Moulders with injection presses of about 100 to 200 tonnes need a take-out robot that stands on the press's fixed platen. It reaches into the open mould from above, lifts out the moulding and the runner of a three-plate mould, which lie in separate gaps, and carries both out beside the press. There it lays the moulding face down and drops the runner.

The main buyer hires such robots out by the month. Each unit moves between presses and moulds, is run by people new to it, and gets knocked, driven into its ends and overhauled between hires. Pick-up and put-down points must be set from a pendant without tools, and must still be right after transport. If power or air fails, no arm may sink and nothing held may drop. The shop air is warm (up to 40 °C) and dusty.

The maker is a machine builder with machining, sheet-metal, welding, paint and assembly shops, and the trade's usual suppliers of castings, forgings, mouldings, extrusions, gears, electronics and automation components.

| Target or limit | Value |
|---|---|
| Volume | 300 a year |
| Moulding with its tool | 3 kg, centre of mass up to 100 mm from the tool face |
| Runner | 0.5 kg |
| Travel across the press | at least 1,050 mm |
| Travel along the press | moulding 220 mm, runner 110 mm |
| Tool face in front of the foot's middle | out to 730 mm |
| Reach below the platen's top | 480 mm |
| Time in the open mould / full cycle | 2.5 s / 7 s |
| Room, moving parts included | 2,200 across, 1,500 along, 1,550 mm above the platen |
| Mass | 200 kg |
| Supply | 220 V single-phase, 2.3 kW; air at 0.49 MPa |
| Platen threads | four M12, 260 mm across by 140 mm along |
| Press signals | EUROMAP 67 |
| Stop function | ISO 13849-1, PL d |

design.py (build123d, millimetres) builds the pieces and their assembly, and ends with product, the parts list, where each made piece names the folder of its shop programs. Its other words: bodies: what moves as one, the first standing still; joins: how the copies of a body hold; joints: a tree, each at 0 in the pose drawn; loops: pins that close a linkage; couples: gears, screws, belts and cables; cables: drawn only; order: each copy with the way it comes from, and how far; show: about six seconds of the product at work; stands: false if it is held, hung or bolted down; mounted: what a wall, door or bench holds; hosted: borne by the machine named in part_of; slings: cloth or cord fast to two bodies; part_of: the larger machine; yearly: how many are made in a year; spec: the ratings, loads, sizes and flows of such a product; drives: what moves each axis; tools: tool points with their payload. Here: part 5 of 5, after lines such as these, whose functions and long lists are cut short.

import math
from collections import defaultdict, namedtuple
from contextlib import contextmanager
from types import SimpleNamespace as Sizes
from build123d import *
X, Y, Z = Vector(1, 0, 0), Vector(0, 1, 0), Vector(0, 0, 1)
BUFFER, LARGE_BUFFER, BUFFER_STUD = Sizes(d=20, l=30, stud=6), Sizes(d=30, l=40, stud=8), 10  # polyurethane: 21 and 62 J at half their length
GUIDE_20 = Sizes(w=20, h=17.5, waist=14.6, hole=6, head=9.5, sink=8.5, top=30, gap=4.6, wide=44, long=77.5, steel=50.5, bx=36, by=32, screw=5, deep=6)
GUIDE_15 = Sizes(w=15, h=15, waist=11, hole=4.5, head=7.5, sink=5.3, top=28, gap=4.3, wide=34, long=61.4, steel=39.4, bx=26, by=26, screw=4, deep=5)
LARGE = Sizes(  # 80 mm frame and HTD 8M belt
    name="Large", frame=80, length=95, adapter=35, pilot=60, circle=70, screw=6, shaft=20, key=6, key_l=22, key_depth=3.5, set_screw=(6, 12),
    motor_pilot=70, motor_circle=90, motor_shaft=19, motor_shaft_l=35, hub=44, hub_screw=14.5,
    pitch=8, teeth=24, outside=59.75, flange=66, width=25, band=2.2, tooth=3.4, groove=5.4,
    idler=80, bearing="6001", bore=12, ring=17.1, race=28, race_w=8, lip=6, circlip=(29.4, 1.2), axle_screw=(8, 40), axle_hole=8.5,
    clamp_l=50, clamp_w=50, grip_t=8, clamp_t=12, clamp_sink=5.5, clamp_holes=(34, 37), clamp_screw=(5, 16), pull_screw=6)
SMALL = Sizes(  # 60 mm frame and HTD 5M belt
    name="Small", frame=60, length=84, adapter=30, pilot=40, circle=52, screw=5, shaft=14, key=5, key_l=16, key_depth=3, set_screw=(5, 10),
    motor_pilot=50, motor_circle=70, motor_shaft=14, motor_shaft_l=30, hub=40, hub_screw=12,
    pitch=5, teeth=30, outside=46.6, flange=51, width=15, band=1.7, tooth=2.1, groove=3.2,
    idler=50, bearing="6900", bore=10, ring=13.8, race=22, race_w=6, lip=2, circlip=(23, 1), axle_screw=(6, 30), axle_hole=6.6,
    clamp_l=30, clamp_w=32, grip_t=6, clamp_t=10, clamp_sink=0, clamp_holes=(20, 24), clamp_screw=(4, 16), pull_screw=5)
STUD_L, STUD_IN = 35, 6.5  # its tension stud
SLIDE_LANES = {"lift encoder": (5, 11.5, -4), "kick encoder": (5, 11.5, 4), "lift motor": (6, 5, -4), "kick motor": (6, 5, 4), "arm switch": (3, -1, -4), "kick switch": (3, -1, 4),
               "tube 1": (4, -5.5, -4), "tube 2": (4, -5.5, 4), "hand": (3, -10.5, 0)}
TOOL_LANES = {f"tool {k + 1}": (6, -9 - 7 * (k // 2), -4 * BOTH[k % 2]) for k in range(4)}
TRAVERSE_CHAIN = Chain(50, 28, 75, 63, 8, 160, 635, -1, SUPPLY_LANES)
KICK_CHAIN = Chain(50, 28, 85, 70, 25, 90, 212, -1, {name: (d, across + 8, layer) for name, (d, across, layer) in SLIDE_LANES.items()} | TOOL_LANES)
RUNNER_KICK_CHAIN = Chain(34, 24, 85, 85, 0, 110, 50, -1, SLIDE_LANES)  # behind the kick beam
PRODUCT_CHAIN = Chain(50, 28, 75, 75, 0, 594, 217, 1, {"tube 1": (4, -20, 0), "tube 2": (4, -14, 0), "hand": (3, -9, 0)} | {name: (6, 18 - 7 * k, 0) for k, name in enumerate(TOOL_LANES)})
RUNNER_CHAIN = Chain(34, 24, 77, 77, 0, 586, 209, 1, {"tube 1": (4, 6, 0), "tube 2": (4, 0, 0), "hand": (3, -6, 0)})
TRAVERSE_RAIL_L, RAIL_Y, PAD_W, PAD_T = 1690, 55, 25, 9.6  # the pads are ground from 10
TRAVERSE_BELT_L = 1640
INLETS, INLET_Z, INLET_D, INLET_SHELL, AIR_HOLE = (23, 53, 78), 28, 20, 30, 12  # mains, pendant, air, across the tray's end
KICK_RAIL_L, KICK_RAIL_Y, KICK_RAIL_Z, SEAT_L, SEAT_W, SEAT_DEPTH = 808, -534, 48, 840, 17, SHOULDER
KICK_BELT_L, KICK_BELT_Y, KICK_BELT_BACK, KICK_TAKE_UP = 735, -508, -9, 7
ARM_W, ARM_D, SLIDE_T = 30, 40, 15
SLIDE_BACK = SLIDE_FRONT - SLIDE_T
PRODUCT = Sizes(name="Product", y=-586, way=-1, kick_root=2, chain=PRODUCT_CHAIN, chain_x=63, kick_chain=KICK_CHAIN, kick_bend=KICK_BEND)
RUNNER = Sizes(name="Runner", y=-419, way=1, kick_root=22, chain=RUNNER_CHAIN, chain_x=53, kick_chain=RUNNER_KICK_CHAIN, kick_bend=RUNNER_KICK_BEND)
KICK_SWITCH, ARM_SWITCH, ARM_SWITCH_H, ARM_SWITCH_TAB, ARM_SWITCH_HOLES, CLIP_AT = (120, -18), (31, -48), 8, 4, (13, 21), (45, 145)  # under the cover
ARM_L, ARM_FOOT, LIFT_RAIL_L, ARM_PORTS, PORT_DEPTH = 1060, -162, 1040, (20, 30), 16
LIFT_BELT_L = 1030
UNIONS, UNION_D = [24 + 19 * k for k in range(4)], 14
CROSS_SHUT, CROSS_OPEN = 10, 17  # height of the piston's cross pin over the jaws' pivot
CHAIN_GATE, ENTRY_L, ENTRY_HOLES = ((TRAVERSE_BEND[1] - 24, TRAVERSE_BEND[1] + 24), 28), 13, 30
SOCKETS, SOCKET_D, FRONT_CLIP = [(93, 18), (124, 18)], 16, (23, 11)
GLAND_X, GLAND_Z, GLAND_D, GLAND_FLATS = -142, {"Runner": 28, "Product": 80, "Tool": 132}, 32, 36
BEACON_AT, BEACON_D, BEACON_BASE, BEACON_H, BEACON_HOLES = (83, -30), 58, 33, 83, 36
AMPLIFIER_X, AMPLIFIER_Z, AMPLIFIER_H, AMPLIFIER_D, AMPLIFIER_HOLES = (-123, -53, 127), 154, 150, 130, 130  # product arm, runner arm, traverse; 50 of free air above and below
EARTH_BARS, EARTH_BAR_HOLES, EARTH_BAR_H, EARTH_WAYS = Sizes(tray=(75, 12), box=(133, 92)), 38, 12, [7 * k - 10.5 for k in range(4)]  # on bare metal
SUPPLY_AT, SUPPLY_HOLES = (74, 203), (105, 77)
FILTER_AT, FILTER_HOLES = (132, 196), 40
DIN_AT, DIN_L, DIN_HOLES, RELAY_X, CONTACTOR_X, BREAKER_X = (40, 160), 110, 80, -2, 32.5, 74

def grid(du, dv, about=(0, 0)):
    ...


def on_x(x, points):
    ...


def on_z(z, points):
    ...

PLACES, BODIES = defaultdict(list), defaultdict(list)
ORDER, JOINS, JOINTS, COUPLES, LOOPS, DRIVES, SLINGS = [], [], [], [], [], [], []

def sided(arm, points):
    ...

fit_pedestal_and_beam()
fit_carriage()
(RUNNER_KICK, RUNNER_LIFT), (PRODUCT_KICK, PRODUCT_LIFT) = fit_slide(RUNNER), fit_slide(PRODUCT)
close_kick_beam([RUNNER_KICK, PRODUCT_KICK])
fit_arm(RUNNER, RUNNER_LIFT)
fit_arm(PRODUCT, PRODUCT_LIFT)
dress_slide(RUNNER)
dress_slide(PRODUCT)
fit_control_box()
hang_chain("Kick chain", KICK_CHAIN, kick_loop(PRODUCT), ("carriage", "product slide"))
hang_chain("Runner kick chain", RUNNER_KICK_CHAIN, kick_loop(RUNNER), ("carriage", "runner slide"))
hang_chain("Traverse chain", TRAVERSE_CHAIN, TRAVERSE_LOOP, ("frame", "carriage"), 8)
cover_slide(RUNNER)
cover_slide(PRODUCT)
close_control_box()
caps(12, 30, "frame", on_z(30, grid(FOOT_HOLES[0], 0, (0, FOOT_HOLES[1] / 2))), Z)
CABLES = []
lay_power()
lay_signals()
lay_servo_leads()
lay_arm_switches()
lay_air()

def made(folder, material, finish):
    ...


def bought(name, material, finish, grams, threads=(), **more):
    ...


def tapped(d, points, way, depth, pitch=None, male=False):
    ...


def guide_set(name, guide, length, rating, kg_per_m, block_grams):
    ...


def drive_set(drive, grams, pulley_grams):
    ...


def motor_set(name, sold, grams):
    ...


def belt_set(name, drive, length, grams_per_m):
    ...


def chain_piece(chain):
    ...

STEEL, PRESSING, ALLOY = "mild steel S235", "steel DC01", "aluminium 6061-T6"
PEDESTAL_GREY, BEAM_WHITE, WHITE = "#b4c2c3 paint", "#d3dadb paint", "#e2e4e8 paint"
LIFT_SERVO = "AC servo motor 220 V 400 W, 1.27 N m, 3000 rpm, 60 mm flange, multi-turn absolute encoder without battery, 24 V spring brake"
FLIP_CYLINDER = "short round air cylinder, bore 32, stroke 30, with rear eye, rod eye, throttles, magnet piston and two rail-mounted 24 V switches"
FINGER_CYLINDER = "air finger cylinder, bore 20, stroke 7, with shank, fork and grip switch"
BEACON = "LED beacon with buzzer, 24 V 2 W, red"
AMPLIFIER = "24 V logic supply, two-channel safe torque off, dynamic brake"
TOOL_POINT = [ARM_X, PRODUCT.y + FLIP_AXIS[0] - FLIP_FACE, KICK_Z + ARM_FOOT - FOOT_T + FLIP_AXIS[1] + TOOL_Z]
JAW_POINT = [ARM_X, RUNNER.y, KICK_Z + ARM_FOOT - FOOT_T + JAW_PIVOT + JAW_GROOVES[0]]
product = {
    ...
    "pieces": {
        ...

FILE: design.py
        **{arm.name + " slide plate": {**made(arm.name.lower() + "_slide_plate", STEEL, "zinc steel"), "threads": tapped(8, sided(arm, on_x(SLIDE_BACK, [KICK_SWITCH])), X, SLIDE_T, 1)} for arm in (PRODUCT, RUNNER)},
        "Idler bar": made("idler_bar", ALLOY, "aluminium"),
        "Buffer bar": made("buffer_bar", ALLOY, "black anodised aluminium"),
        "Lift motor plate": made("lift_motor_plate", ALLOY, "aluminium"),
        "Kick motor plate": made("kick_motor_plate", ALLOY, "black anodised aluminium"),
        "Cover face": made("cover_face", PRESSING, WHITE),
        "Cover rim": made("cover_rim", PRESSING, WHITE),
        "Product chain mast": made("product_chain_mast", STEEL, WHITE),
        "Runner chain mast": made("runner_chain_mast", STEEL, WHITE),
        "Product cable duct": made("product_cable_duct", PRESSING, WHITE),
        "Runner cable duct": made("runner_cable_duct", PRESSING, WHITE),
        "Arm profile": made("arm_profile", "aluminium 6063-T6", "#cfcdc6 anodised aluminium"),
        "Head plate": made("head_plate", ALLOY, "aluminium"),
        "Foot plate": made("foot_plate", ALLOY, "aluminium"),
        "Arm dog": made("arm_dog", PRESSING, "zinc steel"),
        "Chain hanger": made("chain_hanger", PRESSING, WHITE),
        "Wrist housing": made("wrist_housing", ALLOY, "#3b4a56 anodised aluminium"),
        "Flip plate": made("flip_plate", ALLOY, "#6b695c anodised aluminium"),
        "Wrist pin": made("wrist_pin", "steel C45", "steel"),
        "Fitting bar": made("fitting_bar", STEEL, "zinc steel"),
        "Gripper adapter": made("gripper_adapter", ALLOY, "black anodised aluminium"),
        "Jaw": made("jaw", "steel C45", "#6b695c steel"),
        "Box chassis": made("box_chassis", PRESSING, WHITE),
        "Box back": made("box_back", PRESSING, WHITE),
        "Box hood": made("box_hood", PRESSING, WHITE),
        "Tow plate": made("tow_plate", PRESSING, WHITE),
        "Gear plate": made("gear_plate", "galvanised steel DX51D", "zinc steel"),
        "Stay": made("stay", ALLOY, "aluminium"),
        "IO board": made("io_board", "FR4", "green plastic"),
        **guide_set("Traverse", GUIDE_20, TRAVERSE_RAIL_L, 17.8, 2.21, 300),
        **guide_set("Kick", GUIDE_15, KICK_RAIL_L, 11.4, 1.45, 180),
        **guide_set("Lift", GUIDE_15, LIFT_RAIL_L, 11.4, 1.45, 180),
        **drive_set(LARGE, 2200, 150),
        **drive_set(SMALL, 900, 75),
        **motor_set("Traverse", "AC servo motor 220 V 1000 W, 3.18 N m at 3000 rpm, 5000 rpm at most, 80 mm flange, multi-turn absolute encoder without battery", 2600),
        **motor_set("Kick", "AC servo motor 220 V 200 W, 0.64 N m, 3000 rpm, 60 mm flange, multi-turn absolute encoder without battery", 900),
        **motor_set("Lift", LIFT_SERVO, 1200),
        "Lift brake": bought(LIFT_SERVO, "steel", "steel", 350),
        **belt_set("Traverse", LARGE, TRAVERSE_BELT_L, 145),
        **belt_set("Kick", SMALL, KICK_BELT_L, 60),
        **belt_set("Lift", SMALL, LIFT_BELT_L, 60),
        "Traverse chain": chain_piece(TRAVERSE_CHAIN),
        "Kick chain": chain_piece(KICK_CHAIN),
        "Runner kick chain": chain_piece(RUNNER_KICK_CHAIN),
        "Product lift chain": chain_piece(PRODUCT_CHAIN),
        "Runner lift chain": chain_piece(RUNNER_CHAIN),
        "Flip cylinder": bought(FLIP_CYLINDER, "aluminium", "aluminium", 170),
        "Flip piston": bought(FLIP_CYLINDER, "stainless steel", "chrome", 80),
        "Finger cylinder": bought(FINGER_CYLINDER, "aluminium", "#6b695c anodised aluminium", 70),
        "Finger piston": bought(FINGER_CYLINDER, "stainless steel", "chrome", 14),
        "Bulkhead union": bought("push-in bulkhead union for 6 mm tube, M14 x 1", "brass", "nickel", 22, tapped(UNION_D, [(0, 0, 0)], -Z, 14, 1, True)),
        "Union nut": bought("lock nut M14 x 1 of a bulkhead union", "brass", "nickel", 3, tapped(UNION_D, [(0, 0, 0)], Z, 4, 1)),
        "Filter regulator": bought("air filter regulator G1/4 with gauge and bracket", "aluminium", "dark grey paint", 420),
        "Valve manifold": bought("manifold with a monitored dump valve, a 5/3 closed-centre valve, two double-solenoid 5/2 valves behind check valves, a vacuum ejector, and vacuum and pressure switches, 24 V 1.5 W a coil",
                                 "aluminium", "aluminium", 1150),
        "Small amplifier": bought("two-axis servo amplifier 220 V, 2.8 A and 9 A peak an axis, built-in 40 W braking resistor, " + AMPLIFIER, "aluminium", "dark grey plastic", 1400, tapped(4, on_z(0, grid(0, AMPLIFIER_HOLES)), Z, 10)),
        "Large amplifier": bought("servo amplifier 220 V, 7.6 A, 23 A peak, own fan, " + AMPLIFIER, "aluminium", "dark grey plastic", 1200, tapped(4, on_z(0, grid(0, AMPLIFIER_HOLES)), Z, 10)),
        "Power supply": bought("enclosed power supply 24 V 108 W, 4.5 A, 129 x 97 x 30", "aluminium", "aluminium", 340, tapped(3, on_z(0, grid(*SUPPLY_HOLES)), Z, 4)),
        "Motion controller": bought("five-axis motion controller module 24 V 6 W", "ABS V0", "dark grey plastic", 250),
        "Mains filter": bought("mains filter 250 V 16 A", "steel", "zinc steel", 200, tapped(4, on_z(0, grid(0, FILTER_HOLES)), Z, 10)),
        "Braking resistor": bought("aluminium-housed braking resistor 50 ohm, size HS100", "aluminium", "aluminium", 115),
        "DIN rail": bought(f"top-hat rail EN 60715 35 x 7.5, {DIN_L} long", "steel", "zinc steel", 36),
        "Circuit breaker": bought("circuit breaker, two poles, C16, for a top-hat rail", "PA6 V0", "light grey plastic", 220),
        "Contactor": bought("contactor 18 A with a 24 V DC coil, its suppressor and a mirror contact, for a top-hat rail", "PA6 V0", "dark grey plastic", 480),
        "Safety relay": bought("safety relay 24 V, two channels with cross-fault detection, monitored reset, two instant and two delayed contacts, PL e, for a top-hat rail", "PA6 V0", "yellow plastic", 230),
        "Fan": bought("fan 120 x 25, 24 V 5 W, 135 m3/h", "PBT-GF30", "black plastic", 160),
        "Fan filter": bought("filter guard for a 120 mm fan, with a washable mat under a clip-on cover", "ABS V0", "black plastic", 50),
        "Beacon base": bought(BEACON, "ABS", "#d8d4c8 plastic", 70, tapped(4, on_z(0, grid(BEACON_HOLES, 0)), Z, 10)),
        "Beacon lens": bought(BEACON, "PC", "#d0101c plastic", 20),
        "Mains socket": bought("keyed round panel socket M20 x 1, 3 pins, 250 V 16 A, with moulded strain relief", "zinc", "nickel", 22, tapped(INLET_D, [(0, 0, 0)], -Z, 12, 1, True)),
        "Signal socket": bought("keyed round panel socket M20 x 1, 15 pins, with moulded strain relief", "zinc", "nickel", 22, tapped(INLET_D, [(0, 0, 0)], -Z, 12, 1, True)),
        "Sensor socket": bought("keyed round panel socket M16 x 1, 4 pins", "PA6", "black plastic", 8, tapped(SOCKET_D, [(0, 0, 0)], -Z, 12, 1, True)),
        "Fence socket": bought("keyed round panel socket M16 x 1, 5 pins", "PA6", "black plastic", 8, tapped(SOCKET_D, [(0, 0, 0)], -Z, 12, 1, True)),
        "Press socket": bought("heavy-duty connector, 50 poles, in a size 32 A bulkhead housing, wired to EUROMAP 67", "aluminium", "grey paint", 210),
        "Socket nut M20": bought("socket nut M20 x 1", "brass", "nickel", 4, tapped(INLET_D, [(0, 0, 0)], Z, 3, 1)),
        "Socket nut M16": bought("socket nut M16 x 1", "brass", "nickel", 3, tapped(SOCKET_D, [(0, 0, 0)], Z, 3, 1)),
        "Proximity switch": bought("inductive proximity sensor M8 x 1, 24 V, 3 mm", "brass", "nickel", 20, tapped(8, [(0, 0, 0)], Z, 58, 1, True)),
        "Switch nut": {"bought": "ISO4035 M8x1"},
        "Arm switch": bought("flat inductive proximity sensor, 24 V, 4 mm", "PBT-GF30", "black plastic", 15),
        "Flip switch": bought(FLIP_CYLINDER, "PBT-GF30", "black plastic", 8),
        "Wrist junction": bought("junction box for two sensors, with lamp, 24 V", "PBT-GF30", "light grey plastic", 20),
        "Cable clip": bought("screw-on cable clip for two 3 mm leads", "PA6", "black plastic", 1),
        "Tension stud": {"bought": f"ROD M{SMALL.pull_screw}x{STUD_L}"},
        "Lock nut M5": {"bought": "ISO7040 M5"},
        **{name: bought(f"stop buffer {size.d} x {size.l}, polyurethane 80 Shore A, with an M{size.stud} x {BUFFER_STUD} stud", "TPU", finish, grams, tapped(size.stud, [(0, 0, 0)], -Z, BUFFER_STUD, male=True))
           for name, size, finish, grams in (("Buffer", BUFFER, "#c8783c rubber", 18), ("Large buffer", LARGE_BUFFER, "black rubber", 48))},
        "Reducer plug": bought("ribbed blanking plug for a 10 mm hole", "LDPE", "black plastic", 1),
        "Hole plug": bought("snap-in blanking plug for a 14 mm hole", "LDPE", "black plastic", 1, flexible=True),
        **{name: bought(f"cable gland M32 x 1.5 with a sealing insert of {len(lanes)} holes", "brass", "nickel", 80, tapped(GLAND_D, [(0, 0, 0)], -Z, 8, 1.5, True))
           for name, lanes in (("Cable gland", SLIDE_LANES), ("Tube gland", TOOL_LANES))},
        "Cable entry grommet": bought("cable entry frame with a split five-hole grommet, strain relief to EN 62444", "PA6 V0", "black plastic", 20, tapped(4, on_z(0, grid(0, ENTRY_HOLES)), Z, 7)),
        "Gland nut": bought("lock nut M32 x 1.5", "brass", "nickel", 11, tapped(GLAND_D, [(0, 0, 0)], Z, 4, 1.5)),
        "Earth lug": bought("crimp ring terminal M4, 1.5 to 2.5 mm2", "copper", "nickel", 1),
        "Earth bar": bought("earth terminal bar, four spring clamps for 1.5 to 4 mm2", "brass", "nickel", 35, tapped(4, on_z(0, grid(EARTH_BAR_HOLES, 0)), Z, EARTH_BAR_H)),
        "Tube sleeve": bought("push-in sleeve grommet, 10 mm", "rubber", "black rubber", 1),
        "Air grommet": bought("open grommet for a 12 mm hole in 2 mm sheet", "rubber", "black rubber", 1),
        "Wrist bush": bought("sintered bronze bush 8 x 12 x 12", "sintered bronze", "bronze", 5),
        "Cross pin": bought("centre-grooved pin DIN 1475 3 x 10", "steel", "steel", 0.6),  # it grips its H11 hole by three raised grooves, which are left off
        "E-clip": {"bought": "DIN6799 6"},
        "Clinch nut": {"bought": "CLINCH M4"},
        "Standoff": {"bought": "STANDOFF M3x8"},
        "Nut M4": {"bought": "ISO4032 M4"},
        "Hood screw": {"bought": "ISO7380 M4x8", "finish": "zinc steel"},
        **{name: {"bought": f"{standard} {name.split()[-1]}", "finish": finish, **({"hosted": True} if name == "Cap screw M12x30" else {})}
           for kind, standard, finish in (("Cap screw", "ISO4762", "blackened steel"), ("Button screw", "ISO7380", "blackened steel"), ("Washer", "ISO7089", "blackened steel"), ("Dowel", "ISO2338", "steel"))
           for name in PLACES if name.startswith(kind)},
    },
    "bodies": dict(BODIES),
    "joins": JOINS,
    "joints": JOINTS,
    "loops": LOOPS,
    "couples": COUPLES,
    "slings": SLINGS,
    "drives": DRIVES,
    # The payload includes the suction or grip tool, which is made for each mould and is no part of the robot.
    "tools": [{"on": "Flip plate-1", "at": TOOL_POINT, "payload_kg": 3}, {"on": "Finger cylinder-1", "at": JAW_POINT, "payload_kg": 0.5}],
    # Rails:
    #   220 V, 16 A at most: mains socket, traverse chain, breaker; from there to the 24 V supply, and through contactor and filter to the three amplifiers.
    #   Earth, 2.5 mm2, one core to a terminal: mains socket to the tray's bar; from there to the beam, and through the chain to the chassis' bar; from that to gear plate, back and hood.
    #     The amplifiers are earthed on the back, and each motor in its lead.
    #   24 V, 4.5 A (3.3 A drawn): supply to the IO board, which feeds controller, amplifier logic, safety relay, pendant, fan, sensors and beacon. 5 V, 40 mA: the board's regulator.
    #   RUN, 24 V, 0.4 A, from the safety relay's instant contacts: all valve coils and the permits to the press.
    #   HOLD, 24 V, 0.9 A, from its contacts that open 0.5 s later: contactor, both channels of safe torque off, lift brakes.
    #   Air, 0.49 MPa: filter regulator, traverse chain, dump valve, manifold.
    # Traverse motor (6 A, 18 A peak) and encoder: large amplifier, two leads inside the box; the braking resistor hangs on that amplifier.
    # Each arm's lift (2.8 A, 8 A peak) and kick (1.5 A): one small amplifier, a motor and an encoder lead each through that slide's kick chain. Its own resistor burns what lowering gives back,
    #   2 x 55 J in a 6 s cycle. Both lift brakes (0.3 A): board outputs, on two cores of their motor leads.
    # Flip cylinder, finger cylinder, product grip and vacuum: board outputs to the manifold, tubes through the lift chains and the arms.
    # Zone, overtravel, arm, flip and grip switches and the two sockets for mould sensors: board inputs. Vacuum and pressure switches: controller inputs. An overtravel switch brakes its axis at peak force.
    # Stop: two channels run through pendant, fence and press, each on its own socket, to the safety relay; it restarts only if the contactor and the dump valve have dropped. The amplifiers brake
    #   (in under 0.2 s from the capped speeds), then lose torque and mains, and the brakes set. The air is dumped at once; the wrist stays where it is and the grips hold. The buttons are on pendant, press and fence
    # Press: relay contacts out, optocouplers in. "Mould area free" needs RUN and both arm switches or the zone switch, by relays that the processor cannot override.
    "cables": CABLES,
    "order": ORDER,
    "show": [
        {"move": {"product kick": -120, "runner kick": 60}, "seconds": 0.4},
        {"move": {"product lift": -650, "runner lift": -650}, "seconds": 0.7},
        {"move": {"product kick": -190, "runner kick": 120, "runner grip": CROSS_OPEN - CROSS_SHUT}, "seconds": 0.4},
        {"move": {"product kick": -40, "runner kick": 20}, "seconds": 0.4},
        {"move": {"product lift": 0, "runner lift": 0}, "seconds": 0.7},
        {"move": {"traverse": 600}, "seconds": 0.7},
        {"move": {"runner grip": 0, "wrist flip": 90}, "seconds": 0.5},
        {"move": {"traverse": 1000, "product lift": -450}, "seconds": 0.8},
        {"move": {"product lift": 0}, "seconds": 0.6},
        {"move": {"traverse": 0, "wrist flip": 0, "product kick": 0, "runner kick": 0}, "seconds": 1.2},
    ],
    "spec": {"grams": 180000, "volts": 220, "watts": 2300},
}
